**Background**
Dog groomers lift heavy dogs onto a table many times a day and hurt their backs. Salons and veterinary practices want an electric height-adjustable grooming table that a large dog can step onto. It will be built by a steel-furniture maker, at 1,500 a year.

**Goals**
- Lift a 120 kg dog standing centrally. The table must not tip when the dog walks to any edge.
- Top height: 350 mm or less when lowered, 950 mm or more when raised.
- Clear standing area of at least 950 x 550 mm, level within 1 degree at every height.
- The groomer's hands stay on the dog while the top moves. The top stops when the command stops, and holds without power.
- Two tethers above the dog, each good for a 300 N downward pull, with at least 250 mm of height adjustment.
- Small tools within reach, and power at the table for clippers and an 1,800 W dryer.

**Constraints**
- Fits a grooming bay 1,400 mm long and passes a doorway 760 mm wide.
- Rolls when empty. In use it stands firm on floors that are up to 15 mm out of level.
- Mass of 70 kg or less, so that two people can carry it over a step.
- Runs on 230 V mains, with electrical safety to EN 60335-1.
- Indoor use among loose hair, splashed water and disinfectant: 15 dogs a day for five years without greasing.
- Factory cost of 400 euros or less.
- Tooling money covers one small mould. Two people assemble the table with hand tools.

**Design reasoning**

**What the dog asks of the lift**

A 120 kg dog weighs 1,180 N. The moving top and arms add about 370 N to what the drive must raise, and I leave 90 N for a skirt and tools, so I size for 1,640 N. The hard moment is the start, when the top is low and any linkage is nearly flat. The dog will also wander, so the ends and corners of the top matter.

**Getting low and high in one bay**

The top must travel at least 600 mm and come down to about 350 mm. A column with one moving section is longer when closed than its travel, so it cannot get that low. Multi-section columns also strain the cost limit. Parallel swinging arms fold flat, but 990 mm arms would carry the top about 290 mm lengthwise over a 600 mm rise. Added to a table 1,208 mm long, that overruns the 1,400 mm bay.

I choose a single X linkage. Two pairs of equal arms are pinned at their middles, hinged at the right and on rollers at the left, so the top rises plumb and level. The arms are 990 mm between end pivots, nearly the full 1,030 mm of the channels. They swing from 6 to 58 degrees and take the top from 323 to 1,059 mm.

The frame under the board is only 50 mm high for this. At 90 mm the lowered top would stand at 363 mm, and at 385 mm with the feet screwed down. Rest posts 13 mm shorter would win back too little, and leave only 1 mm of stroke for welding tolerances.

**Pushing a nearly flat linkage**

Pushing the rollers along the channel needs 1,640 / tan 6° = 15.6 kN at the start. Pushing on the inner arms, off their axis, is much better. The actuator's line passes 245 mm from the lower pivot, so the force is 1,640 x 985 / 245 = 6.6 kN, or 7.3 kN with 10% for friction. That is just within one stock 24 V, 8,000 N actuator with 320 mm stroke, which also serves the cost limit.

The lugs at both ends are cranked by 28 mm to get that lever. Straight lugs would leave 187 mm and need about 9.5 kN with friction.

The actuator only pushes. Going down, four rest posts land on the base channels with 4 mm of stroke left, and the nut runs on alone to its switch. A dog that jumps on then loads the posts, not the drive. A self-locking worm holds the top without power. Two momentary foot switches leave both hands free.

**Channels that hold the rollers both ways**

An outer arm is a seesaw on its middle pivot. With the dog central, the top presses its right end down, so its left roller pushes up under the base channel's upper flange. With the dog on the left end of the raised top, the roller pushes down. Channels of 3 mm steel, 60 mm high, catch both. The 53 mm acetal rollers have 1 mm of play in the 54 mm opening. Acetal rollers and bushes run dry, so they need no grease.

**Where the steel has to be stronger**

The arms are 50 x 25 x 2 mm tube. With a dog near the left end as the lift starts, the upper rollers carry about 1,300 N. The hole for the socket's lead is 540 mm from them, so the pair sees about 700 N·m there. That is about 135 MPa if both arms share it, and 270 MPa if the front arm took it all. S235 could yield, so the arms are S355.

The cross tube behind the actuator takes a horizontal push of 6.7 kN. With 3 mm walls that bends it to about 150 MPa. The 1.5 mm wall of the rails and end tubes would reach about 270 MPa, so this tube is 3 mm S355 too.

**Standing still, and rolling**

The base's end tubes reach out to levelling feet 620 mm apart across the table and 1,000 mm lengthwise. A dog on the long edge stands 20 mm outside the feet: 1,180 N x 20 mm = 24 N·m, against 204 N·m from the table's own weight. The feet screw down 22 mm to lift the castors clear, and up 14 mm for rolling.

The castors stand outside the base rails, 550 mm apart. Inside the rails they would be 330 mm apart, and a dog on the edge with the feet up would tip the table: 1,180 N x 165 mm = 195 N·m against 108 N·m. Outside, it is 1,180 N x 55 mm = 65 N·m against 181 N·m. It is still a mistake to load the table so, as two castors would carry about 810 N each, above their 60 kg. A warning label against it isn't in the model yet. The castors are fixed, so the table rolls lengthwise only. The pedals sit on the front base rail, beside the right castor.

**A top that sheds hair and water**

A 22 mm poplar plywood board, varnished, lies on a welded frame with two cross straps. MDF would cost less, but is about 300 kg/m³ heavier: 0.0156 m³ x 300 kg/m³ adds 4.7 kg to a table that two people must carry. A 2 mm ribbed rubber mat is glued on, and an aluminium trim laps its edge over a bead of sealant. The mat is cut from embossed roll, which leaves the one mould for the clear drawer. That drawer, 36 mm deep, runs in a steel housing let into the front of the frame. Only 10 mm of the frame's tube is left under it, so the channel below carries the load there. With a dog at the left end, 1,180 N x 276 mm = 326 N·m bends it to about 55 MPa, against 235 MPa for S235. A rail with five hooks and a twin socket sit under the front edge.

**Tethers above the dog**

Two 25 mm stainless posts slide in sleeves bolted to the frame's ends, and a clamp knob holds each. The sleeves' brackets are only 46 mm high to suit the frame, so they are of 4 mm sheet. The crossbar carries two eyes. From 942 mm above the top it can drop 362 mm. A screw in each sleeve runs in a slot in the post and stops the bar at 942 mm. Without it, a bar with loose knobs could be pulled right out.

**Mains through moving arms**

A fused inlet on the base feeds the 150 W drive and the socket. The socket's lead runs inside the front arms, with a slack loop at the crossing. Plastic bushes insulate the arms, so earth wires bridge from base to arms and from top to arms.

**How the pieces are made**

- Frames, arms and sleeves: stock tube, sawn square or mitred, drilled or milled, then welded. Closed base rails get vent holes. Powder coat follows welding, with threads and bores masked.
- Channels, brackets and drawer housing: laser-cut sheet, folded with an inside radius of one thickness. Lugs, gussets and castor plates are laser-cut flat.
- Axles, pins, bosses, roller shafts and rollers: turned from bar.
- Posts, crossbar, rail and eyes: stainless, polished. The posts' slots are milled.
- Drawer: moulded polycarbonate with 1 degree of draft.

Bought in are the actuator and its control box, foot switches, inlet, socket, castors, levelling feet, knobs, bushes, plugs, tethers and fasteners.

**Putting it together**

1. Weld and coat the base, arms and upper frame.
2. Fit the castors, foot switches, inlet and levelling feet to the base, the feet still without their knobs.
3. Press in the bushes, bolt the arms at their middles and add the rollers.
4. Slide the scissors into the base channels and push the lower axle through. Then fit the feet's knobs, which would have blocked its way.
5. Pin in the actuator.
6. Screw the finished worktop to the upper frame, slide this over the upper rollers and push its axle through.
7. Fit the drawer, sleeves, overhead bar, its stop screws and the tethers, then test earthing and travel under load.

**Check against the brief**

- Lift 120 kg: not shown yet. 7.3 kN of 8 kN leaves 9%, on guessed friction. The starting force must be measured, and above 8 kN a stronger actuator is needed. The base channel's unbacked upper flange is to be tested with a dog at the right end, and thickened if it bends.
- No tipping at any edge: met on the feet. The short edge is the worse: 1,180 N x 40 mm = 47 N·m against 329 N·m.
- Lowest top: met, 323 mm, or 345 mm with the feet screwed right down.
- Highest top: met, 1,059 mm.
- Standing area: met, 1,070 x 650 mm inside the trim.
- Level within 1 degree: roller play gives about 0.1 degree raised, and bush play a similar amount. Sag under an end load is to be tested.
- Hands free, stop and hold: met.
- Tethers: with 300 N on both at once, the crossbar sees 98 N·m / 870 mm³ = 113 MPa, under the 210 MPa or so at which 304 yields. The knobs' grip and the bought loops are to be tested. Adjustment met, 362 mm.
- Tools and power: met. 10 A at 230 V is 2,300 W, less 150 W for the drive. That leaves 2,150 W for the 1,800 W dryer and the clippers.
- Bay and doorway: met, 1,208 mm long and 679 mm wide.
- Rolling and uneven floor: met, 14 mm under the raised feet, and 22 mm of foot travel against 15 mm.
- Mass: about 67 kg without the skirt that it still needs. With a 2 kg skirt that makes 69 kg, too close to call until the finished table is weighed.
- EN 60335-1: to be tested. The trim, tool rail and overhead bar have no earth wire of their own, and the socket has no splash cover. Socket, inlet and control box must be splash-proof types, and the bare metal's earthing worked out.
- Five years without greasing: to be tested over 15 x 365 x 5 = 27,375 lifts, actuator included.
- Hair and disinfectant: not shown. Drawer, mat and acetal parts must be tried in the salons' disinfectants, and the rollers among hair.
- Tooling and assembly: met, one mould, and after welding only joints that two people can make with hand tools.
- Cost: not costed. One stock actuator, stock tube, roll-cut mat and a single mould serve it, but parts and labour must be priced against the 400 euros before release.

Not all trade-offs can stand. The scissors are unguarded, and the arms pass 6 mm apart; they move only while a pedal is held. A folding skirt of 2 kg at most must close them in, with the mains inlet moved outside it. At an estimated 4.5 mm/s under full load, a full rise takes about 70 s, still to be tested.

**Pinching and splashes still to cure**

The model that follows doesn't have the skirt with the inlet outside it, the splash-proof fittings, the earthing of the bare metal or the warning label. These hold up its release.

design.py (build123d, millimetres) builds the pieces and their assembly, and ends with product, the parts list, where each made piece names the folder of its shop programs. Its other words: bodies: what moves as one, the first standing still; joins: how the copies of a body hold; joints: a tree, each at 0 in the pose drawn; after: joints that move first; holds_by: the pair that keeps a setting, or hand, or load; stops: copies that meet at the end of a range; loops: pins that close a linkage; rolls: how it runs on the floor; cables: drawn only; order: each copy with the way it comes from, and how far; show: about six seconds of the product at work; comes_out: pulls right out; along: threaded on before the wire is fixed; carries: the load of its use; yearly: how many are made in a year; spec: the ratings, loads, sizes and flows of such a product. Part 1 of 2:

FILE: design.py
"""Electric scissor-lift grooming table, drawn fully raised and with its feet screwed down to the floor."""
from math import asin, atan2, cos, degrees, radians, sin

from build123d import *


# Base
TUBE_W, TUBE_H = 30, 50
WALL, BASE_WALL, CROSS_WALL = 2, 1.5, 3
BASE_L, BASE_W, FRAME_W = 1030, 660, 470
FLOOR_GAP, CROSS_X, FOOT_Y = 35, 382, 310
VENT_D = 4
TRACK_H, TRACK_T = 60, 3
WHEEL_D, WHEEL_Y, CASTOR_H = 50, 275, 75
CASTOR_HOLES = (50, 46)
WHEEL_PLATE_W, WHEEL_PLATE_R, PLATE_T = 80, 3, 4
PEDAL_PLATE_L, PEDAL_PLATE_W, PEDAL_PLATE_T, PEDAL_LIP = 230, 106, 3, 15
PEDAL_UPSTAND = 30  # carries a foot's weight to the top of the rail
PEDAL_L, PEDAL_W, PEDAL_PITCH, PEDAL_TILT = 94, 62, 132, 5
PEDAL_HINGE = (0, 12 - PEDAL_L / 2, 14)
PEDAL_SCREWS, PEDAL_LEAD_HOLE, PEDAL_LEAD_D = 60, 12, 4
INLET_Y, INLET_SCREWS, EARTH_Y = 50, 110, -40
MAINS_D, CORD_D, EARTH_D, LEAD_HOLE = 7.5, 6, 3, 14  # 3 x 1.0 flex to the socket, 2 x 0.75 to the control box, 1.5 earth wire
GLAND_THREAD, MAINS_GLAND, SMALL_GLAND = 8, (16, 19, 21.2, 25), (12, 15, 16.7, 22)  # thread, flats, cap, height
INLET_ENTRIES, SOCKET_ENTRIES = [(9, 30), (-11, 43), (-11, 18)], (0, 26)  # the first of each takes the socket's lead, the last an earth wire
STUD_L, TAG_T, INSERT_L = 10, 0.8, 10
TIE_XS, TIE_Z, TIE_SEAT, TIE_FROM_STUD, LEAD_BUNDLE = (-300, -100, 97), 50, 2.7, 35, 8.6
FOOT_NUT, CLAMP_NUT = (10, 17, 8, 12.5, 1.15), (8, 14, 6.5, 10.5, 0.9)  # DIN 929: thread, flats, height, hole, collar
PAD_H, FOOT_TRAVEL, STEM_GRIP = 13, 22, 10
BALL_D, BALL_Z = 12, 8  # the pad swivels on the stem's ball end
PLUG_CAP, OVERSIZE = 2, 0.08  # plugs and bushes are this much larger than their seats

# Scissors
ARM_L, ARM_W, ARM_H, ARM_END, ARM_R, ARM_ANGLE = 990, 25, 50, 22, 12, 58
PIVOT_X, INNER_Y, OUTER_Y = 480, 154.5, 185.5  # the arms pass 6 apart with no guard; they move only while a pedal is held
LEAD_SIDE, LEAD_UNDER = -45, -450  # the socket's lead runs inside the front arms, from the side by the pivot to the underside by the crossing
ARM_EARTH = -125  # the plastic bushes insulate the arms, so each pair has an earth stud
WELD_PLAY = 0.2
PIVOT_TUBE_D, PIVOT_TUBE_WALL, PIVOT_TUBE_L = 30, 4, 459
BUSH_PLAY, LEAD_IN = 0.3, 0.5  # pressing a bush in leaves 0.2 of its play
AXLE_D, AXLE_BUSH_D, AXLE_BUSH_L, AXLE_SEAT, AXLE_FLANGE = 20, 23, 20, 22, 1.5
AXLE_HOLE, AXLE_PROUD, AXLE_TAP, AXLE_WASHER_T = 20.4, 1, (8, 6.8, 21), 2  # the axle bears in both webs; tap: thread, core, depth
BOSS_D, BOSS_L, BOSS_BORE, SHOULDER_D, SHOULDER_L = 22, 28.8, 14, 12, 60
ROLLER_D, ROLLER_W, ROLLER_BORE, ROLLER_RECESS, ROLLER_CHAMFER = 53, 26, 12.2, (19, 10.5), 3
ROLLER_GAP, ROLLER_FLOAT = 1.5, 0.25  # its face guides the arms on the track's web
SHAFT_D, ROLLER_BOLT_L, BOLT_SEAT, SHAFT_TAP = 20, 25, 9, (10, 8.5, 28)
BEAM, BEAM_WALL, BEAM_AT, BEAM_L = 40, 3, 329, 316  # its place on the arms suits the actuator's closed length
GUSSET_FOOT, GUSSET_TOP, GUSSET_H = 112, 46, 43
LUG_W, LUG_FOOT, LUG_T, LUG_REACH, LUG_GAP = 32, 36, 6, 24, 26
LUG_CRANK = 28  # sets the drive pin further off the arms, so that a stock actuator reaches both ends with force to spare
PIN_D, PIN_HOLE, PIN_HEAD, PIN_L, PIN_GROOVE = 9.9, 10.2, (15, 3), 42.5, (8, 1.05, 38.5)
GEARBOX_END, NOSE_AT, NOSE_L, ROD_D = 148, 465, 6, 24  # tube as long as a stock unit of this stroke has it
STROKE, GUIDE_L, ROD_NUT_L, MOTOR_AT, MOTOR_D = 320, 15, 24, (72, -12), 50

# Upper frame and top
APRON_L, APRON_H = 1040, 50
REST_X, REST_Y, REST_W, REST_D, REST_L = 438, 217, 30, 20, 42  # the lowered top stands on them
STRAP_X, STRAP_W, STRAP_PITCH = 240, 40, 170
TOP_L, TOP_W, TOP_R, BOARD_T, MAT_T, TRIM_T = 1080, 660, 23, 22, 2, 1.5
TRIM_PITCH, TRIM_END_Y, TRIM_GAP, TRIM_W, TRIM_LIP = 262, 130, 0.5, 5, 1
RIB_PITCH, RIB_GAP, RIB_H = 4, 2, 0.2
PILOT_D, PILOT_DEPTH, SCREW_HOLE = 3, 17, 4.5
DRAWER_X, FITTINGS_Y = -366, -310
HOUSING_W, HOUSING_H, SHEET_T = 204, 40, 2
HOUSING_L, HOUSING_SIDE, STOP_W, STOP_H = 172, 162, 186, 34
HOUSING_SLOT, HOUSING_SLOT_PITCH, HOUSING_SLOT_AT = (50, 36), 63, 42
DRAWER_W, DRAWER_H, DRAWER_L, DRAWER_WALL, DRAFT = 198, 36, 166, 2, 1
DRAWER_OUT, CATCH_Y, CATCH_Z, NOTCH_H = 115, 40, 31, 11  # a screw in the housing's left wall stops the drawer
MAGNET_D, MAGNET_T, MAGNET_DROP = 8, 2, 14  # holds the drawer shut against the back stop
SOCKET_X, SOCKET_DROP, SOCKET_W, SOCKET_H, SOCKET_D = 27, 50, 146, 86, 44
SOCKET_BRACKET_W, SOCKET_BRACKET_H, SOCKET_SCREWS, FOOT_W, FOOT_HOLE = 110, 62, 80, 25, 16
LEAD_DROP, LEAD_TIE_X, APRON_EARTH_X, APRON_BOND_X = 25, 240, 85, 390
RAIL_X, RAIL_Y, RAIL_L, RAIL_D, RAIL_WALL, RAIL_DROP = 326, -290, 384, 16, 1, 42
HANGER_W, HANGER_R, HANGER_SCREWS = 40, 14, 26
HOOK_WIRE, HOOK_DROP, HOOK_R, HOOK_WRAP, HOOK_TAILS, HOOK_XS = 3, 44, 8, 190, (14, 6), (141, 153, 246, 379, 455)

# Overhead bar
SLEEVE, SLEEVE_L, SLEEVE_X, SLEEVE_LAP, KNOB_DOWN = 30, 594, 560, 44, 43
HAT_W, HAT_H, HAT_T, HAT_CROWN, HAT_HOLES = 104, 46, 4, 52, (80, 24)
SPACER_D, SPACER_HOLE, SLEEVE_WASHER_T, CORNER_SPACER_D, CORNER_HOLE = 12, 12.5, 1.6, 8, 8.2
POST, POST_WALL, POST_L, BAR_RISE = 25, 1.5, 700, 942
POST_STOP, POST_SLOT = 20, 4.5  # a screw in each sleeve runs in the post's slot and keeps the bar in
CORNER_BOLTS, CORNER_LOW, CORNER_T, BOLT_HOLE = [(35, 0), (0, -28), (0, -43)], 54, 2, 6.6
EYE_X, EYE_WIRE, EYE_R, EYE_DROP, SNAP_DROP = 232, 5, 7.5, 10, 2.9
KNOB_BORE, KNOB_STUD = 7, 12

# Places that follow from the sizes
BASE_Z, BASE_TOP = FLOOR_GAP + TUBE_H / 2, FLOOR_GAP + TUBE_H
END_X, RAIL_SPAN, SIDE_Y = (BASE_L - TUBE_W) / 2, FRAME_W - 2 * TUBE_W, (FRAME_W - TUBE_W) / 2
WHEEL_X, WHEEL_PLATE_L = (END_X + CROSS_X) / 2, END_X - CROSS_X - TUBE_W
BASE_RAIL_L, AXLE_L = BASE_L - 2 * TUBE_W, FRAME_W + 2 * AXLE_PROUD
STEM_L, FOOT_UP = BASE_TOP + FOOT_TRAVEL + STEM_GRIP, FLOOR_GAP - FOOT_NUT[2] - PAD_H
ROLLER_Y = FRAME_W / 2 - TRACK_T - ROLLER_GAP - ROLLER_W / 2
SHOULDER_Y = ROLLER_Y - ROLLER_W / 2 - ROLLER_FLOAT
STUB_L = SHOULDER_Y - OUTER_Y + BOSS_L / 2
PIVOT_Z = BASE_TOP + TRACK_H / 2
UPPER_Z = PIVOT_Z + ARM_L * sin(radians(ARM_ANGLE))
BOARD_Z = UPPER_Z + TRACK_H / 2 + APRON_H
EDGE_H = BOARD_T + MAT_T
APRON_Z, HAT_D = BOARD_Z - APRON_H / 2, SLEEVE_X - SLEEVE / 2 - APRON_L / 2
SLEEVE_TOP = BOARD_Z - SLEEVE_LAP + SLEEVE_L
POST_X, BAR_Z = SLEEVE_X - SLEEVE / 2 + WALL + POST / 2, BOARD_Z + EDGE_H + BAR_RISE
BAR_DROP, STOP_Z = BAR_Z - CORNER_LOW - SLEEVE_TOP, BAR_Z - POST / 2 - POST_L + POST_STOP
BAR_L = 2 * (POST_X + POST / 2 - PLUG_CAP)
EYE_LEG, KNOB_Z = EYE_DROP + POST, WALL + POST - SLEEVE + KNOB_STUD - KNOB_BORE
DRAWER_Y = HOUSING_L - SHEET_T - MAGNET_T - DRAWER_L / 2 + (MAGNET_DROP - MAGNET_D / 2) * sin(radians(DRAFT))
HOOK_TOP_R = (RAIL_D + HOOK_WIRE) / 2 + 0.5
HOOK_LEAN = degrees(asin((HOOK_TOP_R + HOOK_R) / HOOK_DROP))
TRIM_XS = [TRIM_PITCH * (i - 1.5) for i in range(4)]
STRAP_SCREWS = [(x, y) for x in (-STRAP_X, STRAP_X) for y in (-STRAP_PITCH, 0, STRAP_PITCH)]
ARM_HOLES = [(0, PIVOT_TUBE_D + WELD_PLAY), (-ARM_L / 2, BOSS_D + WELD_PLAY), (-ARM_L, SHAFT_D + WELD_PLAY)]
POST_HOLES = [(POST_L + POST) / 2 + z for _, z in CORNER_BOLTS[1:]]
SOCKET_BACK = FITTINGS_Y - 5 + SOCKET_D
FITTING_SCREWS = ([(SOCKET_X + s * SOCKET_SCREWS / 2, SOCKET_BACK + FOOT_HOLE) for s in (-1, 1)]
                  + [(RAIL_X + e * (RAIL_L / 2 - FOOT_HOLE), RAIL_Y + s * HANGER_SCREWS / 2) for e in (-1, 1) for s in (-1, 1)])
ANCHOR = Vector(-CROSS_X + TUBE_W / 2 + LUG_REACH, 0, BASE_Z - LUG_CRANK)
LOW_ANGLE = degrees(asin((TRACK_H + REST_L + PLUG_CAP) / ARM_L))
DRIVE_PIN, LOW_PIN = ((Pos(PIVOT_X, 0, PIVOT_Z) * Rot(0, angle, 0) * Pos(-BEAM_AT - BEAM / 2 - LUG_REACH, 0, (ARM_H + BEAM) / 2 + LUG_CRANK)).position
                      for angle in (ARM_ANGLE, LOW_ANGLE))
REACH = DRIVE_PIN - ANCHOR
LOWERED = (LOW_PIN - ANCHOR).length - REACH.length  # the rest posts land with 4 of the stroke left; the push-only nut then runs on to its switch
INLET_GLANDS = [Pos(x, -44, z) * Rot(90, 0, 0) for x, z in INLET_ENTRIES]
SOCKET_GLANDS = [Pos(x, SOCKET_DROP - LEAD_DROP) * Rot(180, 0, 0) for x in SOCKET_ENTRIES]
GLAND_THREADS = (MAINS_GLAND[0], SMALL_GLAND[0], SMALL_GLAND[0])


def mirrored(half):
    return [(-y, z) for y, z in half[::-1]] + half


# Middle lines (y, z) of the folded pieces
TRACK_FOLD = [(y, z) for z, y in mirrored([((TRACK_H - TRACK_T) / 2, TRACK_T / 2), ((TRACK_H - TRACK_T) / 2, TUBE_W)])]
LIP_Y = (PEDAL_PLATE_T - PEDAL_PLATE_W) / 2
PEDAL_FOLD = [(-LIP_Y, PEDAL_UPSTAND), (-LIP_Y, -PEDAL_PLATE_T / 2), (LIP_Y, -PEDAL_PLATE_T / 2), (LIP_Y, -PEDAL_LIP)]
HOUSING_FOLD = mirrored([((HOUSING_W - SHEET_T) / 2, SHEET_T / 2), ((HOUSING_W - SHEET_T) / 2, HOUSING_H)])
STOP_FOLD = [(HOUSING_SIDE, SHEET_T / 2), (HOUSING_L - SHEET_T / 2, SHEET_T / 2), (HOUSING_L - SHEET_T / 2, STOP_H)]
SOCKET_FOLD, HANGER_FOLD = ([(FOOT_W, -SHEET_T / 2), (SHEET_T / 2, -SHEET_T / 2), (SHEET_T / 2, -drop)] for drop in (SOCKET_BRACKET_H, RAIL_DROP + HANGER_R))
HAT_FOLD = mirrored([((HAT_CROWN - HAT_T) / 2, HAT_D - HAT_T / 2), ((HAT_CROWN - HAT_T) / 2, HAT_T / 2), (HAT_W / 2, HAT_T / 2)])

UP, DOWN = (Align.CENTER, Align.CENTER, Align.MIN), (Align.CENTER, Align.CENTER, Align.MAX)


# Features that several pieces share
def tube(w, h, wall, length):
    """Rectangular tube along x, w wide and h high."""
    with BuildPart() as p:
        with BuildSketch(Plane.YZ):
            RectangleRounded(w, h, 2 * wall)
            RectangleRounded(w - 2 * wall, h - 2 * wall, wall, mode=Mode.SUBTRACT)
        extrude(amount=length / 2, both=True)
    return p.part


def apron(length):
    """Mitred tube of the upper frame; its outer face is -y."""
    with BuildPart() as p:
        add(tube(TUBE_W, APRON_H, WALL, length))
        with BuildSketch():
            Trapezoid(length, TUBE_W, 45)
        extrude(amount=APRON_H, both=True, mode=Mode.INTERSECT)
    return p.part


def folded(points, t, width):
    """Strip folded along points (y, z) of its middle line, inside radius t, width along x."""
    with BuildPart() as p:
        with BuildSketch(Plane.YZ):
            with BuildLine() as line:
                FilletPolyline(*points, radius=1.5 * t)
            trace(line.line, line_width=t)
        extrude(amount=width / 2, both=True)
    return p.part


def ring(outside, inside, length):
    with BuildPart() as p:
        Cylinder(outside / 2, length)
        Hole(inside / 2)
    return p.part


def tapped(d, core, depth, seat=0):
    """Cutter for a tapped hole below z = 0, with a seat for a screw's shoulder."""
    with BuildPart() as p:
        Cylinder(d / 2, depth, align=DOWN)
        Cylinder(core / 2, depth + 6, align=DOWN)
        if seat:
            Cylinder(SHOULDER_D / 2, seat, align=DOWN)
    return p.part


def wire(path, d):
    with BuildPart() as p:
        with BuildSketch(Plane(path @ 0, z_dir=path % 0)):
            Circle(d / 2)
        sweep(path=path)
    return p.part


# Base
def make_end_tube():
    with BuildPart() as p:
        add(tube(TUBE_W, TUBE_H, BASE_WALL, BASE_W))
        with GridLocations(2 * FOOT_Y, 0, 2, 1):
            Hole(FOOT_NUT[3] / 2)
    return p.part


def make_base_rail():
    with BuildPart() as p:
        add(tube(TUBE_W, TUBE_H, BASE_WALL, BASE_RAIL_L))
        Cylinder(VENT_D / 2, TUBE_H, align=DOWN, mode=Mode.SUBTRACT)
    return p.part


def make_cross_tube():
    return tube(TUBE_W, TUBE_H, CROSS_WALL, RAIL_SPAN)


def make_track():
    with BuildPart() as p:
        add(folded(TRACK_FOLD, TRACK_T, BASE_L))
        with Locations(Plane.XZ * Pos(PIVOT_X, 0)):
            Hole(AXLE_HOLE / 2)
    return p.part


def make_wheel_plate():
    with BuildPart() as p:
        with BuildSketch():
            RectangleRounded(WHEEL_PLATE_L, WHEEL_PLATE_W, WHEEL_PLATE_R)
            with GridLocations(*CASTOR_HOLES, 2, 2):
                Circle(BOLT_HOLE / 2, mode=Mode.SUBTRACT)
        extrude(amount=PLATE_T)
    return p.part


def make_pedal_plate():
    with BuildPart() as p:
        add(folded(PEDAL_FOLD, PEDAL_PLATE_T, PEDAL_PLATE_L))
        with GridLocations(PEDAL_PITCH, PEDAL_SCREWS, 2, 2):
            Hole(SCREW_HOLE / 2)
        with GridLocations(PEDAL_PITCH, 0, 2, 1):
            Hole(PEDAL_LEAD_HOLE / 2)
    return p.part


def make_lug():
    with BuildPart() as p:
        with BuildSketch():
            with BuildLine():
                CenterArc((0, 0), LUG_W / 2, 90, 270)
                Line((LUG_REACH, LUG_CRANK - LUG_FOOT / 2), (LUG_REACH, LUG_CRANK + LUG_FOOT / 2))
            make_hull()
            Circle(PIN_HOLE / 2, mode=Mode.SUBTRACT)
        extrude(amount=LUG_T)
    return p.part


# Scissors
def make_arm():
    with BuildPart() as p:
        with Locations((-ARM_L / 2, 0)):
            add(tube(ARM_H, ARM_W, WALL, ARM_L + 2 * ARM_END))
        with BuildSketch():
            with Locations((-ARM_L / 2, 0)):
                RectangleRounded(ARM_L + 2 * ARM_END, ARM_H, ARM_R)
            for x, d in ARM_HOLES:
                with Locations((x, 0)):
                    Circle(d / 2, mode=Mode.SUBTRACT)
        extrude(amount=ARM_W, both=True, mode=Mode.INTERSECT)
        with Locations(Pos(LEAD_SIDE, 0, -ARM_W / 2) * Rot(180, 0, 0), Plane.XZ.offset(ARM_H / 2) * Pos(LEAD_UNDER, 0)):
            Hole(LEAD_HOLE / 2, 2 * WALL)
    return p.part


def make_pivot_tube():
    with BuildPart() as p:
        add(ring(PIVOT_TUBE_D, PIVOT_TUBE_D - 2 * PIVOT_TUBE_WALL, PIVOT_TUBE_L))
        with Locations(*p.faces().filter_by(Plane.XY)):
            CounterSinkHole(AXLE_BUSH_D / 2, AXLE_BUSH_D / 2 + LEAD_IN, AXLE_SEAT, 90)
    return p.part


def make_axle():
    with BuildPart() as p:
        Cylinder(AXLE_D / 2, AXLE_L)
        chamfer(p.edges().filter_by(GeomType.CIRCLE), AXLE_PROUD)
        with Locations(*p.faces().filter_by(Plane.XY)):
            add(tapped(*AXLE_TAP), mode=Mode.SUBTRACT)
    return p.part


def make_boss():
    with BuildPart() as p:
        Cylinder(BOSS_D / 2, BOSS_L)
        with Locations((0, 0, BOSS_L / 2)):
            CounterSinkHole(BOSS_BORE / 2, BOSS_BORE / 2 + LEAD_IN, counter_sink_angle=90)
    return p.part


def make_roller_shaft():
    with BuildPart() as p:
        Cylinder(SHAFT_D / 2, 2 * SHOULDER_Y)
        with Locations(*p.faces().filter_by(Plane.XY)):
            add(tapped(*SHAFT_TAP, BOLT_SEAT), mode=Mode.SUBTRACT)
    return p.part


def make_roller_stub():
    with BuildPart() as p:
        Cylinder(SHAFT_D / 2, STUB_L, align=DOWN)
        add(tapped(*SHAFT_TAP, BOLT_SEAT), mode=Mode.SUBTRACT)
    return p.part


def make_roller():
    with BuildPart() as p:
        Cylinder(ROLLER_D / 2, ROLLER_W)
        chamfer(p.edges().sort_by(Axis.Z)[-1], ROLLER_CHAMFER)  # clears the track's bend
        with Locations((0, 0, ROLLER_W / 2)):
            CounterBoreHole(ROLLER_BORE / 2, ROLLER_RECESS[0] / 2, ROLLER_RECESS[1])
    return p.part


def make_drive_beam():
    return tube(BEAM, BEAM, BEAM_WALL, BEAM_L)


def make_gusset():
    with BuildPart() as p:
        with BuildSketch() as s:
            Polygon((-GUSSET_FOOT / 2, 0), (GUSSET_FOOT / 2, 0), (GUSSET_TOP / 2, GUSSET_H), (-GUSSET_TOP / 2, GUSSET_H), align=None)
            fillet(s.vertices().group_by(Axis.Y)[-1], 4)
            with Locations((0, 8)):
                Circle(VENT_D / 2, mode=Mode.SUBTRACT)
        extrude(amount=PLATE_T)
    return p.part


def make_actuator_pin():
    d, width, at = PIN_GROOVE
    with BuildPart() as p:
        Cylinder(PIN_D / 2, PIN_L, align=UP)
        Cylinder(PIN_HEAD[0] / 2, PIN_HEAD[1], align=DOWN)
        chamfer(p.edges().sort_by(Axis.Z)[-1], 0.5)
        with Locations((0, 0, at + width / 2)):
            add(ring(PIN_HEAD[0], d, width), mode=Mode.SUBTRACT)
    return p.part


# Upper frame and top
def make_front_apron():
    with BuildPart() as p:
        add(apron(APRON_L))
        with Locations((DRAWER_X, 0, APRON_H / 2)):
            Box(HOUSING_W + WELD_PLAY, TUBE_W, HOUSING_H, align=DOWN, mode=Mode.SUBTRACT)
        with Locations(Plane.XZ * Pos(SOCKET_X, APRON_H / 2 - LEAD_DROP)):
            Hole(LEAD_HOLE / 2)
    return p.part


def make_rear_apron():
    return apron(APRON_L)


def make_end_apron():
    with BuildPart() as p:
        add(apron(FRAME_W))
        with Locations(Plane.XZ), GridLocations(*HAT_HOLES, 2, 2):
            Hole(BOLT_HOLE / 2)
            Cylinder(SPACER_HOLE / 2, TUBE_W, align=DOWN, mode=Mode.SUBTRACT)  # the inner wall passes a spacer
    return p.part


def make_rest_post():
    return tube(REST_D, REST_W, WALL, REST_L)


def make_board_strap():
    with BuildPart() as p:
        Box(RAIL_SPAN, STRAP_W, PLATE_T)
        with GridLocations(STRAP_PITCH, 0, 3, 1):
            Hole(SCREW_HOLE / 2)
    return p.part

def make_drawer_housing():
    with BuildPart() as p:
        with Locations((0, HOUSING_SIDE / 2)):
            add(folded(HOUSING_FOLD, SHEET_T, HOUSING_SIDE), rotation=(0, 0, 90))
        add(folded(STOP_FOLD, SHEET_T, STOP_W))  # back stop
        with BuildSketch():
            with Locations((0, HOUSING_SLOT_AT)), GridLocations(HOUSING_SLOT_PITCH, 0, 3, 1):
                SlotOverall(*HOUSING_SLOT, rotation=90)
        extrude(amount=SHEET_T, mode=Mode.SUBTRACT)
        with Locations(Plane.YZ.offset(-HOUSING_W / 2) * Pos(CATCH_Y, CATCH_Z)):
            Hole(4 / 2, SHEET_T)  # M4
    return p.part


def arch(width, height, y, depth):
    """Drafted block with a rounded roof that stands on z = 0, from y backward."""
    with BuildPart() as p:
        with Locations((0, y)):
            Box(width, depth, height, align=(Align.CENTER, Align.MIN, Align.MIN))
        draft(p.faces().filter_by(Axis.Z, reverse=True), Plane.XY, DRAFT)
        fillet(p.edges().group_by(Axis.Z)[-1].filter_by(Axis.Y), height - 4)
    return p.part

def tray(inset):
    """The drawer's outside (inset 0) or its hollow, less the finger pocket."""
    with BuildPart() as p:
        with BuildSketch(Plane.XY.offset(DRAWER_H)):
            RectangleRounded(DRAWER_W - 2 * inset, DRAWER_L - 2 * inset, 5 - inset)
        extrude(amount=inset - DRAWER_H)
        draft(p.faces().filter_by(Axis.Z, reverse=True), Plane.XY.offset(DRAWER_H), -DRAFT)
        fillet(p.edges().group_by(Axis.Z)[0], 3 - inset)
        add(arch(42 + 2 * inset, 18 + inset, 3 - DRAWER_L / 2 - inset, 24 + 2 * inset), mode=Mode.SUBTRACT)
    return p.part


def drawer_notch():
    """Lowers the left wall where the stop screw passes; its rear end meets the screw."""
    end = CATCH_Y - DRAWER_Y + DRAWER_OUT + 4 / 2
    with BuildPart() as p:
        with Locations((-DRAWER_W / 2, end, DRAWER_H)):
            Box(12, DRAWER_OUT + 10, NOTCH_H, align=(Align.CENTER, Align.MAX, Align.MAX))
        draft(p.faces().filter_by(Axis.Z, reverse=True), Plane.XY.offset(CATCH_Z - SHEET_T), -3)
        fillet(p.edges().group_by(Axis.Z)[0].filter_by(Axis.X), 1.5)
    return p.part


def make_drawer():
    with BuildPart() as p:
        add(tray(0))
        add(tray(DRAWER_WALL), mode=Mode.SUBTRACT)
        add(arch(38, 14, -DRAWER_L / 2, 6), mode=Mode.SUBTRACT)  # a finger hooks behind the lip over this opening
        add(drawer_notch(), mode=Mode.SUBTRACT)
    return p.part


def top_outline():
    with BuildSketch() as s:
        RectangleRounded(TOP_L - 2 * TRIM_T, TOP_W - 2 * TRIM_T, TOP_R - TRIM_T)
    return s.sketch


def trim_screws(inset):
    """Screw places of one half of the trim, z pointing outward."""
    return ([Pos(x, inset - TOP_W / 2, EDGE_H / 2) * Rot(90, 0, 0) for x in TRIM_XS]
            + [Pos(s * (TOP_L / 2 - inset), -TRIM_END_Y, EDGE_H / 2) * Rot(0, s * 90, 0) for s in (-1, 1)])  # end screws


def make_board():
    with BuildPart() as p:
        extrude(top_outline(), BOARD_T)
        with Locations(*STRAP_SCREWS, *FITTING_SCREWS):
            Cylinder(PILOT_D / 2, PILOT_DEPTH, align=UP, mode=Mode.SUBTRACT)
        with PolarLocations(0, 2), Locations(*trim_screws(TRIM_T)):
            Hole(PILOT_D / 2, PILOT_DEPTH)
    return p.part


def make_mat():
    """Cut from a roll that comes embossed with fine non-slip ribs."""
    groove = [(RIB_GAP / 2, MAT_T), (0, MAT_T - RIB_H), (-RIB_GAP / 2, MAT_T)]
    ribs = [(at + x, z) for at in range(TOP_L // 2, -TOP_L // 2 - 1, -RIB_PITCH) for x, z in groove]
    with BuildPart() as p:
        with BuildSketch(Plane.XZ):
            Polygon((-TOP_L / 2, 0), (TOP_L / 2, 0), *ribs, align=None)
        extrude(amount=TOP_W / 2, both=True)
        extrude(top_outline(), 2 * MAT_T, both=True, mode=Mode.INTERSECT)
    return p.part


def make_trim():
    with BuildPart() as p:
        with BuildSketch():
            RectangleRounded(TOP_L, TOP_W, TOP_R)
            RectangleRounded(TOP_L - 2 * TRIM_W, TOP_W - 2 * TRIM_W, TOP_R - TRIM_W, mode=Mode.SUBTRACT)
        extrude(amount=EDGE_H + TRIM_LIP)
        extrude(top_outline(), EDGE_H, mode=Mode.SUBTRACT)  # leaves a lip that laps the mat
        split(bisect_by=Plane.XZ.offset(TRIM_GAP))  # two halves meet behind the sleeves
        with Locations(*trim_screws(0)):
            Hole(SCREW_HOLE / 2, TRIM_T)
    return p.part


def make_socket_bracket():
    with BuildPart() as p:
        add(folded(SOCKET_FOLD, SHEET_T, SOCKET_BRACKET_W))
        for x, cap in zip(SOCKET_ENTRIES, (MAINS_GLAND[2], SMALL_GLAND[2])):
            with Locations(Plane.XZ * Pos(x, -LEAD_DROP)):
                Hole(cap / 2 + 1)  # passes the gland
        with Locations((0, FOOT_HOLE), Plane.XZ * Pos(0, -SOCKET_DROP)), GridLocations(SOCKET_SCREWS, 0, 2, 1):
            Hole(SCREW_HOLE / 2)
    return p.part


def make_rail_hanger():
    with BuildPart() as p:
        add(folded(HANGER_FOLD, SHEET_T, HANGER_W))
        fillet(p.edges().filter_by(Axis.Y).group_by(Axis.Z)[0], HANGER_R)
        with Locations((0, FOOT_HOLE)), GridLocations(HANGER_SCREWS, 0, 2, 1):
            Hole(SCREW_HOLE / 2)
        with Locations(Plane.XZ * Pos(0, -RAIL_DROP)):
            Hole(VENT_D / 2)
    return p.part


def make_tool_rail():
    return ring(RAIL_D, RAIL_D - 2 * RAIL_WALL, RAIL_L - 2 * SHEET_T)


def make_hook():
    with BuildLine(Plane.YZ) as path:
        eye = CenterArc((0, 0), HOOK_TOP_R, 180 + HOOK_LEAN, -HOOK_WRAP)
        bowl = CenterArc((0, -HOOK_DROP), HOOK_R, HOOK_LEAN, -HOOK_WRAP)
        Line(eye @ 0, bowl @ 0)
        for arc, tail in zip((eye, bowl), HOOK_TAILS):
            Line(arc @ 1, arc @ 1 + (arc % 1) * tail)
    return wire(path.wire(), HOOK_WIRE)


# Overhead bar
def make_sleeve():
    with BuildPart() as p:
        add(tube(SLEEVE, SLEEVE, WALL, SLEEVE_L))
        with Locations((SLEEVE_L / 2 - KNOB_DOWN, 0)):
            Cylinder(CLAMP_NUT[3] / 2, SLEEVE, align=DOWN, mode=Mode.SUBTRACT)
        with Locations(Plane.XZ.offset(SLEEVE / 2) * Pos(STOP_Z - SLEEVE_TOP + SLEEVE_L / 2, SLEEVE_X - POST_X)):
            Hole(4 / 2, WALL)  # M4
    return p.part


def make_sleeve_bracket():
    with BuildPart() as p:
        add(folded(HAT_FOLD, HAT_T, HAT_H))
        with GridLocations(*HAT_HOLES[::-1], 2, 2):
            Hole(BOLT_HOLE / 2)
    return p.part


def make_post():
    with BuildPart() as p:
        add(tube(POST, POST, POST_WALL, POST_L))
        with BuildSketch(Plane.XZ.offset(POST / 2)):
            with Locations((POST_STOP - 4 / 2 - (POST_L - BAR_DROP - 6) / 2, 0)):
                SlotOverall(BAR_DROP + 6, POST_SLOT)  # its lower end meets the stop screw
        extrude(amount=-2 * POST_WALL, mode=Mode.SUBTRACT)
        with Locations(*[Plane.XZ * Pos(x, 0) for x in POST_HOLES]):
            Hole(CORNER_HOLE / 2)
    return p.part


def make_crossbar():
    with BuildPart() as p:
        add(tube(POST, POST, POST_WALL, BAR_L))
        with Locations(Plane.XZ), GridLocations(2 * (POST_X - CORNER_BOLTS[0][0]), 0, 2, 1):
            Hole(CORNER_HOLE / 2)
        with GridLocations(2 * EYE_X, 0, 2, 1), GridLocations(2 * EYE_R, 0, 2, 1):
            Hole((EYE_WIRE + WELD_PLAY) / 2)  # the eye's legs pass both walls and are welded flush on top
    return p.part


def make_corner_plate():
    back, top, tip, bottom = -POST / 2, 17, 56, -CORNER_LOW
    with BuildPart() as p:
        with BuildSketch() as s:
            with BuildLine():
                Polyline((tip, 0), (tip, top), (back, top), (back, bottom), (6, bottom))
                RadiusArc((6, bottom), (tip, 0), -70)
            make_face()
            fillet(s.vertices().group_by(Axis.X)[0], 8)
            fillet(s.vertices().group_by(Axis.X)[-1].sort_by(Axis.Y)[-1], 15)
            with Locations(*CORNER_BOLTS):
                Circle(BOLT_HOLE / 2, mode=Mode.SUBTRACT)
        extrude(amount=CORNER_T)
    return p.part


def make_eye():
    with BuildLine(Plane.XZ) as path:
        Line((-EYE_R, EYE_LEG), (-EYE_R, 0))
        CenterArc((0, 0), EYE_R, 180, 180)
        Line((EYE_R, 0), (EYE_R, EYE_LEG))
    return wire(path.wire(), EYE_WIRE)


# Bought parts
def make_screw(d, length, head_d, head_h, key=0):
    """Round-headed screw with a hexagon socket, or with a cross recess if it takes no key."""
    with BuildPart() as p:
        Cylinder(head_d / 2, head_h, align=UP)
        fillet(p.edges().sort_by(Axis.Z)[-1], 0.7 * head_h)
        Cylinder(d / 2, length, align=DOWN)
        with BuildSketch(Plane.XY.offset(head_h)):
            if key:
                RegularPolygon(key / 2, 6, major_radius=False)
            else:
                Rectangle(d, 1)
                Rectangle(1, d)
        extrude(amount=-head_h / 2, mode=Mode.SUBTRACT)
    return p.part


def make_shoulder_screw(length):
    with BuildPart() as p:
        Cylinder(18 / 2, 9, align=UP)
        chamfer(p.edges().sort_by(Axis.Z)[-1], 1)
        Cylinder(SHOULDER_D / 2, length, align=DOWN)
        Cylinder(10 / 2, length + 16, align=DOWN)
        with BuildSketch(Plane.XY.offset(9)):
            RegularPolygon(6 / 2, 6, major_radius=False)
        extrude(amount=-5, mode=Mode.SUBTRACT)
    return p.part


def make_nut(d, flats, height, collar=0, dome=False):
    with BuildPart() as p:
        with BuildSketch():
            RegularPolygon(flats / 2, 6, major_radius=False)
        extrude(amount=height)
        if collar:
            Cylinder(0.47 * flats, height + collar, align=UP)
        if dome:
            fillet(p.edges().sort_by(Axis.Z)[-1], 0.45 * flats)
        Cylinder(d / 2, 1.2 * d if dome else height + collar, align=UP, mode=Mode.SUBTRACT)
    return p.part


def make_weld_nut(d, flats, height, hole, collar):
    with BuildPart() as p:
        add(make_nut(d, flats, height))
        add(make_washer(d, hole - 0.1, collar), rotation=(180, 0, 0))
    return p.part


def make_washer(bore, outside, t):
    with BuildPart() as p:
        Cylinder(outside / 2, t, align=UP)
        Hole(bore / 2)
    return p.part


def make_clip(groove, outside, t):
    with BuildPart() as p:
        add(make_washer(groove, outside, t))
        Box(0.84 * groove, outside, t, align=(Align.CENTER, Align.MIN, Align.MIN), mode=Mode.SUBTRACT)
    return p.part


def make_bush(shaft, outside, length, flange_d, flange_t):
    with BuildPart() as p:
        Cylinder((outside + OVERSIZE) / 2, length, align=DOWN)
        chamfer(p.edges().sort_by(Axis.Z)[0], LEAD_IN)
        Cylinder(flange_d / 2, flange_t, align=UP)
        Hole((shaft + BUSH_PLAY) / 2)
    return p.part


def make_grommet(panel, hole, bore, lip):
    with BuildPart() as p:
        with Locations((0, 0, -panel / 2)):
            add(ring(hole + 2, bore, panel + 2 * lip))
            add(ring(hole + 4, hole, panel), mode=Mode.SUBTRACT)
    return p.part


def make_cord_grip():
    """Split bush that is shut round the lead once this is through the bare hole, and then snapped in."""
    with BuildPart() as p:
        Cylinder(LEAD_HOLE / 2 + 1.5, 4, align=UP)
        Cylinder(LEAD_HOLE / 2, WALL, align=DOWN)
        with Locations((0, 0, -WALL)):
            Cone(LEAD_HOLE / 2 - 1, LEAD_HOLE / 2 + 0.4, 4, align=DOWN)
        Box(LEAD_HOLE + 2, 2, WALL + 4, align=DOWN, mode=Mode.SUBTRACT)
        Hole(MAINS_D / 2)
    return p.part


def make_plug(w, h, wall):
    with BuildPart() as p:
        with BuildSketch():
            RectangleRounded(w, h, 2 * wall)
        extrude(amount=PLUG_CAP)
        Box(w - 2 * wall - 2, h - 2 * wall - 2, 11, align=DOWN)
        with BuildSketch(*[Plane.XY.offset(z) for z in (-4, -7, -10)]):  # ribs, as squeezed by the tube
            RectangleRounded(w - 2 * wall + OVERSIZE, h - 2 * wall + OVERSIZE, wall)
        extrude(amount=1)
        Box(w - 2 * wall - 6, h - 2 * wall - 6, 11, align=DOWN, mode=Mode.SUBTRACT)
    return p.part


def make_stud():
    with BuildPart() as p:
        Cylinder(4 / 2, STUD_L, align=UP)
    return p.part


def make_gland(d, flats, cap, height, bore):
    with BuildPart() as p:
        with Locations((0, 0, 5.5)):
            Cylinder(cap / 2, height - 5.5, align=UP)
        fillet(p.edges().sort_by(Axis.Z)[-1], 3)
        with Locations((0, 0, -GLAND_THREAD)):
            Cylinder(d / 2, height, align=UP)
        add(make_nut(d, flats, 3.5))
        Hole(bore / 2)
    return p.part


def make_magnet():
    with BuildPart() as p:
        Cylinder(MAGNET_D / 2, MAGNET_T, align=UP)
    return p.part


def make_cable_tie(bundle):
    with BuildPart() as p:
        Box(19, 19, 2, align=DOWN)
        with Locations((0, 0, -TIE_SEAT - bundle / 2)):
            add(ring(bundle + 2.4, bundle, 4), rotation=(0, 90, 0))
    return p.part


def knob(d, lobes, scallop, depth, hub_d, hub_h, height):
    with BuildPart() as p:
        with BuildSketch(Plane.XY.offset(hub_h)) as s:
            Circle(d / 2)
            with PolarLocations(d / 2 + scallop - depth, lobes):
                Circle(scallop, mode=Mode.SUBTRACT)
            fillet(s.vertices(), 4)
        extrude(amount=height - hub_h)
        fillet(p.edges().filter_by(Axis.Z, reverse=True), 3)
        Cylinder(hub_d / 2, hub_h, align=UP)
    return p.part


def make_foot_knob():
    with BuildPart() as p:
        add(knob(45, 7, 6, 2.5, 20, 4, 20))
        Cylinder(10 / 2, STEM_GRIP, align=UP, mode=Mode.SUBTRACT)
    return p.part


def make_clamp_knob():
    with BuildPart() as p:
        add(knob(54, 5, 8, 8, 21, 10, 27))
        Cylinder(17.5 / 2, KNOB_BORE, align=UP, mode=Mode.SUBTRACT)
        with Locations((0, 0, KNOB_BORE)):
            Cylinder(8 / 2, KNOB_STUD, align=DOWN)
    return p.part


def make_stem():
    with BuildPart() as p:
        with Locations((0, 0, STEM_L)):
            Cylinder(10 / 2, STEM_L - BALL_Z - BALL_D / 2, align=DOWN)
        with Locations((0, 0, BALL_Z)):
            Sphere(BALL_D / 2)
            Cylinder(3.5, BALL_D, align=UP)
    return p.part


def make_pad():
    with BuildPart() as p:
        with BuildSketch(Plane.XZ) as s:
            Polygon((0, 0), (28, 0), (28, 8), (12, 9), (11, PAD_H), (4.5, PAD_H), (4.5, BALL_Z), (0, BALL_Z), align=None)
            fillet(s.vertices().group_by(Axis.X)[-1], 3)
            with Locations((0, BALL_Z)):
                Circle(BALL_D / 2 + 0.1, mode=Mode.SUBTRACT)
        revolve(axis=Axis.Z)
    return p.part


def make_castor_fork():
    with BuildPart() as p:
        with BuildSketch(Plane.XZ):
            Circle(11)
            Polygon((-11, 0), (11, 0), (20, CASTOR_H - WHEEL_D / 2 - 14), (32, CASTOR_H - WHEEL_D / 2),
                    (-32, CASTOR_H - WHEEL_D / 2), (-20, CASTOR_H - WHEEL_D / 2 - 14), align=None)
        extrude(amount=14, both=True)
        Box(70, 24, 2 * CASTOR_H, mode=Mode.SUBTRACT)
        Cylinder(4, 32, rotation=(90, 0, 0))
        with Locations((0, 0, CASTOR_H - WHEEL_D / 2)):
            Box(66, 62, 2, align=DOWN)
            with GridLocations(*CASTOR_HOLES, 2, 2):
                Hole(BOLT_HOLE / 2, 2)
    return p.part


def make_castor_wheel():
    with BuildPart() as p:
        add(ring(WHEEL_D, 8.2, 23), rotation=(90, 0, 0))
        fillet(p.edges().filter_by(GeomType.CIRCLE).sort_by(SortBy.RADIUS)[-2:], 5)
    return p.part


def make_pedal_base():
    with BuildPart() as p:
        with BuildSketch():
            RectangleRounded(PEDAL_W - 6, PEDAL_L - 10, 4)
        extrude(amount=24)
        with Locations(PEDAL_HINGE):
            Cylinder(2, PEDAL_W, rotation=(0, 90, 0))
        with GridLocations(0, PEDAL_SCREWS, 1, 2):
            Cylinder(4 / 2, INSERT_L, align=UP, mode=Mode.SUBTRACT)
        Cylinder(8, 3, align=UP, mode=Mode.SUBTRACT)  # lead outlet
    return p.part


def make_pedal():
    half = PEDAL_L / 2
    with BuildPart() as p:
        with BuildSketch(Plane.YZ):
            Polygon((-half, 2), (half, 9), (half, 40), (-half, 30), align=None)
        extrude(amount=PEDAL_W / 2, both=True)
        fillet(p.edges().sort_by(Axis.Z)[4:], 5)
        with BuildSketch(Plane.YZ):
            Polygon((3 - half, 0), (half - 3, 0), (half - 3, 34), (3 - half, 26), align=None)
        extrude(amount=PEDAL_W / 2 - 2.7, both=True, mode=Mode.SUBTRACT)
        with Locations(PEDAL_HINGE):
            Cylinder(2.1, PEDAL_W, rotation=(0, 90, 0), mode=Mode.SUBTRACT)
        with BuildSketch(Plane(p.faces().sort_by(Axis.Z)[-1].center(), x_dir=(1, 0, 0), z_dir=(0, -10, PEDAL_L))):
            with Locations((0, 18)), GridLocations(5, 0, 10, 1):
                Rectangle(2, 42)  # tread
            with Locations((0, -22)):
                Circle(14)
        extrude(amount=-0.8, mode=Mode.SUBTRACT)
    return p.part


def make_actuator_gearbox():
    with BuildPart() as p:
        with BuildSketch(Plane.XZ):
            with Locations((GEARBOX_END, 0)):
                RectangleRounded(120, 56, 8, align=(Align.MAX, Align.CENTER))
        extrude(amount=31, both=True)
        with BuildSketch(Plane.XZ.offset(48)) as worm:
            Polygon((36, -20), (94, -20), (114, 24), (102, 48), (36, 48), align=None)
            fillet(worm.vertices().group_by(Axis.Y)[-1].sort_by(Axis.X)[0], 34)
        extrude(amount=-74)
        with Locations((MOTOR_AT[0], 20, MOTOR_AT[1])):
            Cylinder(MOTOR_D / 2, 100, rotation=(-90, 0, 0), align=UP)  # motor
        with BuildSketch(Plane.XZ):
            with Locations((12, 0)):
                SlotCenterToCenter(24, 26)
            Circle(10.1 / 2, mode=Mode.SUBTRACT)
        extrude(amount=LUG_GAP / 2 - 0.3, both=True)
        with Locations((NOSE_AT - NOSE_L - GUIDE_L - ROD_NUT_L - STROKE, 0, 0)):
            Cylinder(30.2 / 2, 60, rotation=(0, 90, 0), align=UP, mode=Mode.SUBTRACT)
    return p.part


def make_actuator_tube():
    with BuildPart() as p:
        with BuildSketch(Plane.YZ.offset(GEARBOX_END)):
            RectangleRounded(36, 36, 8)
            Circle(30.2 / 2, mode=Mode.SUBTRACT)
        extrude(amount=NOSE_AT - NOSE_L - GEARBOX_END)
    return p.part


def make_actuator_nose():
    with BuildPart() as p:
        with BuildSketch(Plane.YZ.offset(NOSE_AT)):
            RectangleRounded(37, 37, 8)
        extrude(amount=-NOSE_L)
        with Locations(Plane.YZ.offset(NOSE_AT)):
            Cylinder(30.2 / 2, NOSE_L + GUIDE_L, align=DOWN)  # guide bush
            Hole(ROD_D / 2 + 0.1)
    return p.part


def make_actuator_rod():
    with BuildPart() as p:
        with Locations(Plane.YZ.offset(NOSE_AT - NOSE_L - GUIDE_L)):
            Cylinder(30 / 2, ROD_NUT_L, align=DOWN)  # the nut, against the guide bush at full stroke
            Cylinder(ROD_D / 2, REACH.length - NOSE_AT + NOSE_L + GUIDE_L, align=UP)
        with Locations(Plane.XZ * Pos(REACH.length, 0)):
            Cylinder(13, LUG_GAP - 0.6)
            Hole(10.1 / 2)
    return p.part


def make_control_box():
    with BuildPart() as p:
        with Locations((97, 68, 46)):
            Box(108, 72, 40)
        fillet(p.edges(), 4)
        with BuildSketch(Plane.XZ.offset(-50)):  # clip round the motor
            with Locations(MOTOR_AT):
                with Locations((0, 14)):
                    Rectangle(MOTOR_D + 6, 52)
                Circle(MOTOR_D / 2, mode=Mode.SUBTRACT)
        extrude(amount=-45)
    return p.part


def make_inlet_box():
    with BuildPart() as p:
        Box(48, 88, 54, align=UP)
        fillet(p.edges().filter_by(Axis.Z), 4)
        Box(20, INLET_SCREWS + 14, 3, align=UP)
        with GridLocations(0, INLET_SCREWS, 1, 2):
            Hole(SCREW_HOLE / 2, 3)
        for at, d in zip(INLET_GLANDS, GLAND_THREADS):
            with Locations(at):
                Hole(d / 2, GLAND_THREAD + 2)
    return p.part

def make_inlet():
    with BuildPart() as p:
        with BuildSketch():
            RectangleRounded(34, 60, 4)
        extrude(amount=18)
        with Locations((0, 10, 18)):
            Box(16.5, 24.5, 17, align=DOWN, mode=Mode.SUBTRACT)  # takes an IEC 60320 C13 connector
    return p.part


def socket_openings():
    with BuildSketch() as s:
        with Locations((0, -19)), GridLocations(80, 0, 2, 1):
            with Locations((0, 47)):
                Rectangle(11, 3)  # neon
            with Locations((0, 22.2)):  # BS 1363: earth pin 4 x 8, and 22.2 below it two pins 6.35 x 4, 22.2 apart
                SlotOverall(13, 4.6, rotation=90)
                Circle(3.6)
            with GridLocations(22.2, 0, 2, 1):
                RectangleRounded(7.6, 4.8, 1)
            with GridLocations(19, 0, 2, 1):  # round pins
                Circle(2.9)
            with GridLocations(12.7, 0, 2, 1):  # flat blades
                Rectangle(2.2, 8)
            with Locations((0, 14)):
                Circle(3)
            with Locations((0, 0), (0, 5.5)):
                Circle(1.6)
        with Locations((0, -15)), GridLocations(9, 0, 2, 1):
            Rectangle(5.2, 12.6)  # USB A
        with Locations((0, -3)):
            Circle(1.2)
    return s.sketch


def make_socket():
    with BuildPart() as p:
        with BuildSketch():
            RectangleRounded(SOCKET_W, SOCKET_H, 3)
        extrude(amount=SOCKET_D)
        fillet(p.edges().group_by(Axis.Z)[-1], 1.5)
        with BuildSketch(Plane.XY.offset(SOCKET_D)):
            with Locations((0, 24)), GridLocations(16, 0, 2, 1):
                RectangleRounded(13, 24, 1.5)  # rockers
        extrude(amount=3, taper=10)
        with BuildSketch(Plane.XY.offset(SOCKET_D)):
            add(socket_openings())
        extrude(amount=-3, mode=Mode.SUBTRACT)
        with Locations((0, 0, SOCKET_D - 3)):
            Box(112, 62, 2, align=DOWN, mode=Mode.SUBTRACT)
        with GridLocations(SOCKET_SCREWS, 0, 2, 1):
            Cylinder(4 / 2, INSERT_L, align=UP, mode=Mode.SUBTRACT)
        for at, d in zip(SOCKET_GLANDS, GLAND_THREADS):
            with Locations(at):
                Hole(d / 2, GLAND_THREAD + 2)
    return p.part


def make_socket_shutter():
    with BuildPart() as p:
        with Locations((0, 0, SOCKET_D - 3)):
            Box(112, 62, 2, align=DOWN)
        with BuildSketch(Plane.XY.offset(SOCKET_D - 3)):
            add(socket_openings())
        extrude(amount=2)
    return p.part


def make_snap_hook():
    with BuildPart() as p:
        with Locations((0, 0, -SNAP_DROP)):
            Torus(7, 1.6, rotation=(0, 90, 0))
            Box(4, 10, 6, align=(Align.CENTER, Align.MAX, Align.CENTER), mode=Mode.SUBTRACT)  # throat
        with Locations((0, 0, -10)):
            Cylinder(3, 12, align=DOWN)
        with BuildSketch(Plane.XZ):  # swivel
            with Locations((0, -28)):
                RectangleRounded(15, 14, 4)
                RectangleRounded(10, 9, 0.4, mode=Mode.SUBTRACT)
        extrude(amount=1.25, both=True)
    return p.part

def make_snap_gate():
    with BuildPart() as p:
        with Locations((0, -6.4, -SNAP_DROP)):
            Cylinder(0.6, 6)
    return p.part


def make_loop():
    with BuildPart() as p:
        with BuildSketch(Plane.YZ):
            with Locations((0, -41)):
                SlotOverall(20, 6, rotation=90)
            with Locations((0, -45)):
                Rectangle(3, 258, align=(Align.CENTER, Align.MAX))
            with Locations((0, -34)):
                Rectangle(2.6, 3, mode=Mode.SUBTRACT)
        extrude(amount=4.5, both=True)
        with BuildSketch(Plane.XZ):  # the noose, which crosses itself as it hangs
            for top, belly, end in ((-300, -395, -420), (-414, -530, -548)):
                Polygon((-3.5, top), (-8, belly), (-3.5, end), (3.5, end), (8, belly), (3.5, top), align=None)
                Polygon((0, top - 25), (-4, belly), (0, end + 6), (4, belly), align=None, mode=Mode.SUBTRACT)
        extrude(amount=4.5, both=True)
    return p.part


def make_slider():
    with BuildPart() as p:
        with BuildSketch(Plane.XY.offset(-298)):
            RectangleRounded(11.5, 6, 1.5)
            Rectangle(9, 3, mode=Mode.SUBTRACT)
        extrude(amount=16)
    return p.part


# Where the copies go
FRONT, REAR, FLIP, ACROSS = Rot(90, 0, 0), Rot(-90, 0, 0), Rot(180, 0, 0), Rot(0, 0, 90)
TURNS = [Rot(0, 0, 0), Rot(0, 0, 180)]
CORNERS = [(-1, -1), (-1, 1), (1, -1), (1, 1)]
INNER = Pos(PIVOT_X, 0, PIVOT_Z) * Rot(0, ARM_ANGLE, 0)
OUTER = Pos(PIVOT_X, 0, UPPER_Z) * Rot(0, -ARM_ANGLE, 0)
CENTRE, BEAM_FOOT = INNER * Pos(-ARM_L / 2, 0), INNER * Pos(-BEAM_AT, 0, ARM_H / 2)
ROLLERS = [INNER * Pos(-ARM_L, 0), OUTER * Pos(-ARM_L, 0)]
ACTUATOR = Pos(ANCHOR) * Rot(0, -degrees(atan2(REACH.Z, REACH.X)), 0)
EYES = [Pos(ANCHOR) * Rot(0, 180, 0), Pos(DRIVE_PIN) * Rot(0, ARM_ANGLE, 0)]
FEET = [Pos(a * END_X, b * FOOT_Y) for a, b in CORNERS]
CASTORS = [Pos(a * WHEEL_X, b * WHEEL_Y) for a, b in CORNERS]
RESTS = [Pos(a * REST_X, b * REST_Y, UPPER_Z - TRACK_H / 2) for a, b in CORNERS]
PEDAL_PLATE = Pos(CROSS_X - PEDAL_PLATE_L / 2, -(FRAME_W + PEDAL_PLATE_W) / 2, FLOOR_GAP + PEDAL_LIP)
PEDALS = [PEDAL_PLATE * Pos(s * PEDAL_PITCH / 2, 0) for s in (-1, 1)]
INLET = Pos(CROSS_X - TUBE_W / 2, INLET_Y, BASE_Z) * Rot(0, -90, 0)
INLET_STUDS = [INLET * Pos(0, s * INLET_SCREWS / 2) for s in (-1, 1)]
FRONT_ARMS = [INNER * Pos(0, -INNER_Y), OUTER * Pos(0, -OUTER_Y)]
EARTHS = [INLET * Pos(0, EARTH_Y - INLET_Y) * Rot(0, 0, -90), Pos(APRON_EARTH_X, -FRAME_W / 2, BOARD_Z - LEAD_DROP) * FRONT,
          Pos(APRON_BOND_X, -RAIL_SPAN / 2, BOARD_Z - LEAD_DROP) * REAR,
          *[at * Pos(ARM_EARTH, ARM_W / 2) * REAR for at in FRONT_ARMS]]
BOARD = Pos(0, 0, BOARD_Z)
HOUSING = BOARD * Pos(DRAWER_X, FITTINGS_Y, -HOUSING_H)
DRAWER = HOUSING * Pos(0, DRAWER_Y, SHEET_T)
SOCKET = BOARD * Pos(SOCKET_X, SOCKET_BACK, -SOCKET_DROP) * FRONT
RAIL = BOARD * Pos(RAIL_X, RAIL_Y)
HATS = [t * Pos(APRON_L / 2, 0, APRON_Z) * Rot(0, 90, 0) for t in TURNS]
CLAMPS = [t * Pos(SLEEVE_X + SLEEVE / 2, 0, SLEEVE_TOP - KNOB_DOWN) * Rot(0, 90, 0) for t in TURNS]
POST_STOPS = [t * Pos(POST_X, -SLEEVE / 2, STOP_Z) * FRONT for t in TURNS]
KNEES = [t * Pos(-POST_X, 0, BAR_Z) for t in TURNS]
LEASHES = [Pos(s * EYE_X, 0, BAR_Z - POST / 2 - EYE_DROP - EYE_R) for s in (-1, 1)]


def sides(places, y):
    """A front and a rear copy at each place, z pointing outward."""
    return [at * side for at in places for side in (Pos(0, -y) * FRONT, Pos(0, y) * REAR)]


def grid(places, dx, dy, z=0):
    return [at * Pos(a * dx / 2, b * dy / 2, z) for at in places for a, b in CORNERS]


def copies(piece, places):
    return [at * piece for at in places]


if __name__ == "__main__":
    m4, m4_nut, m6_nut = make_screw(4, 10, 8, 3.1), make_nut(4, 7, 3.2, 1.8), make_nut(6, 10, 5.2, 1.8)
    wood_screw = make_screw(4.2, 16, 8, 3.5)
    knee_bolts = [Pos(s * (x - POST_X), 0, BAR_Z + z) for s in (1, -1) for x, z in CORNER_BOLTS]
    assembly = Compound(children=[
        *copies(make_end_tube(), [Pos(s * END_X, 0, BASE_Z) * ACROSS for s in (-1, 1)]),  # End tube
        *copies(make_base_rail(), [Pos(0, s * SIDE_Y, BASE_Z) for s in (-1, 1)]),  # Base rail
        *copies(make_cross_tube(), [Pos(s * CROSS_X, 0, BASE_Z) * ACROSS for s in (-1, 1)]),  # Cross tube
        *copies(make_track(), [Pos(0, 0, z) * r * Pos(0, -FRAME_W / 2) for z in (PIVOT_Z, UPPER_Z) for r in (Pos(), FLIP)]),  # Track
        *copies(make_wheel_plate(), [at * Pos(0, 0, CASTOR_H) for at in CASTORS]),  # Wheel plate
        PEDAL_PLATE * make_pedal_plate(),  # Pedal plate-1
        *copies(make_lug(), [at * Pos(0, y) * REAR for at in EYES for y in (-LUG_GAP / 2 - LUG_T, LUG_GAP / 2)]),  # Lug
        *copies(make_weld_nut(*FOOT_NUT), [at * Pos(0, 0, FLOOR_GAP) * FLIP for at in FEET]),  # Foot nut
        *copies(make_stem(), FEET),  # Foot stem
        *copies(make_foot_knob(), [at * Pos(0, 0, BASE_TOP + FOOT_TRAVEL) for at in FEET]),  # Foot knob
        *copies(make_pad(), FEET),  # Foot pad
        *copies(make_plug(TUBE_W, TUBE_H, BASE_WALL), sides([Pos(s * END_X, 0, BASE_Z) for s in (-1, 1)], BASE_W / 2)),  # Base plug
        *copies(make_castor_fork(), [at * Pos(0, 0, WHEEL_D / 2) for at in CASTORS]),  # Castor fork
        *copies(make_castor_wheel(), [at * Pos(0, 0, WHEEL_D / 2) for at in CASTORS]),  # Castor wheel
        *copies(make_screw(6, 16, 10.5, 3.3, 4), grid(CASTORS, *CASTOR_HOLES, CASTOR_H + PLATE_T)),  # Castor screw
        *copies(m6_nut, [at * FLIP for at in grid(CASTORS, *CASTOR_HOLES, CASTOR_H - 2)]),  # Castor nut
        *copies(make_pedal_base(), PEDALS),  # Pedal base
        *copies(make_pedal(), PEDALS),  # Pedal
        *copies(m4, [at * FLIP for at in grid([PEDAL_PLATE], PEDAL_PITCH, PEDAL_SCREWS, -PEDAL_PLATE_T)]),  # Pedal screw
        *copies(make_grommet(PEDAL_PLATE_T, PEDAL_LEAD_HOLE, PEDAL_LEAD_D, 2.5), PEDALS),  # Pedal grommet
        *copies(make_cable_tie(LEAD_BUNDLE), [Pos(x, -RAIL_SPAN / 2, z) * FRONT for x, z in [(x, TIE_Z) for x in TIE_XS] + [(LEAD_TIE_X, BOARD_Z - LEAD_DROP)]]),  # Cable tie
        INLET * make_inlet_box(),  # Inlet box-1
        INLET * Pos(0, 0, 54) * make_inlet(),  # Inlet-1
        *copies(make_stud(), INLET_STUDS),  # Inlet stud
        *copies(m4_nut, [at * Pos(0, 0, 3) for at in INLET_STUDS]),  # Inlet nut
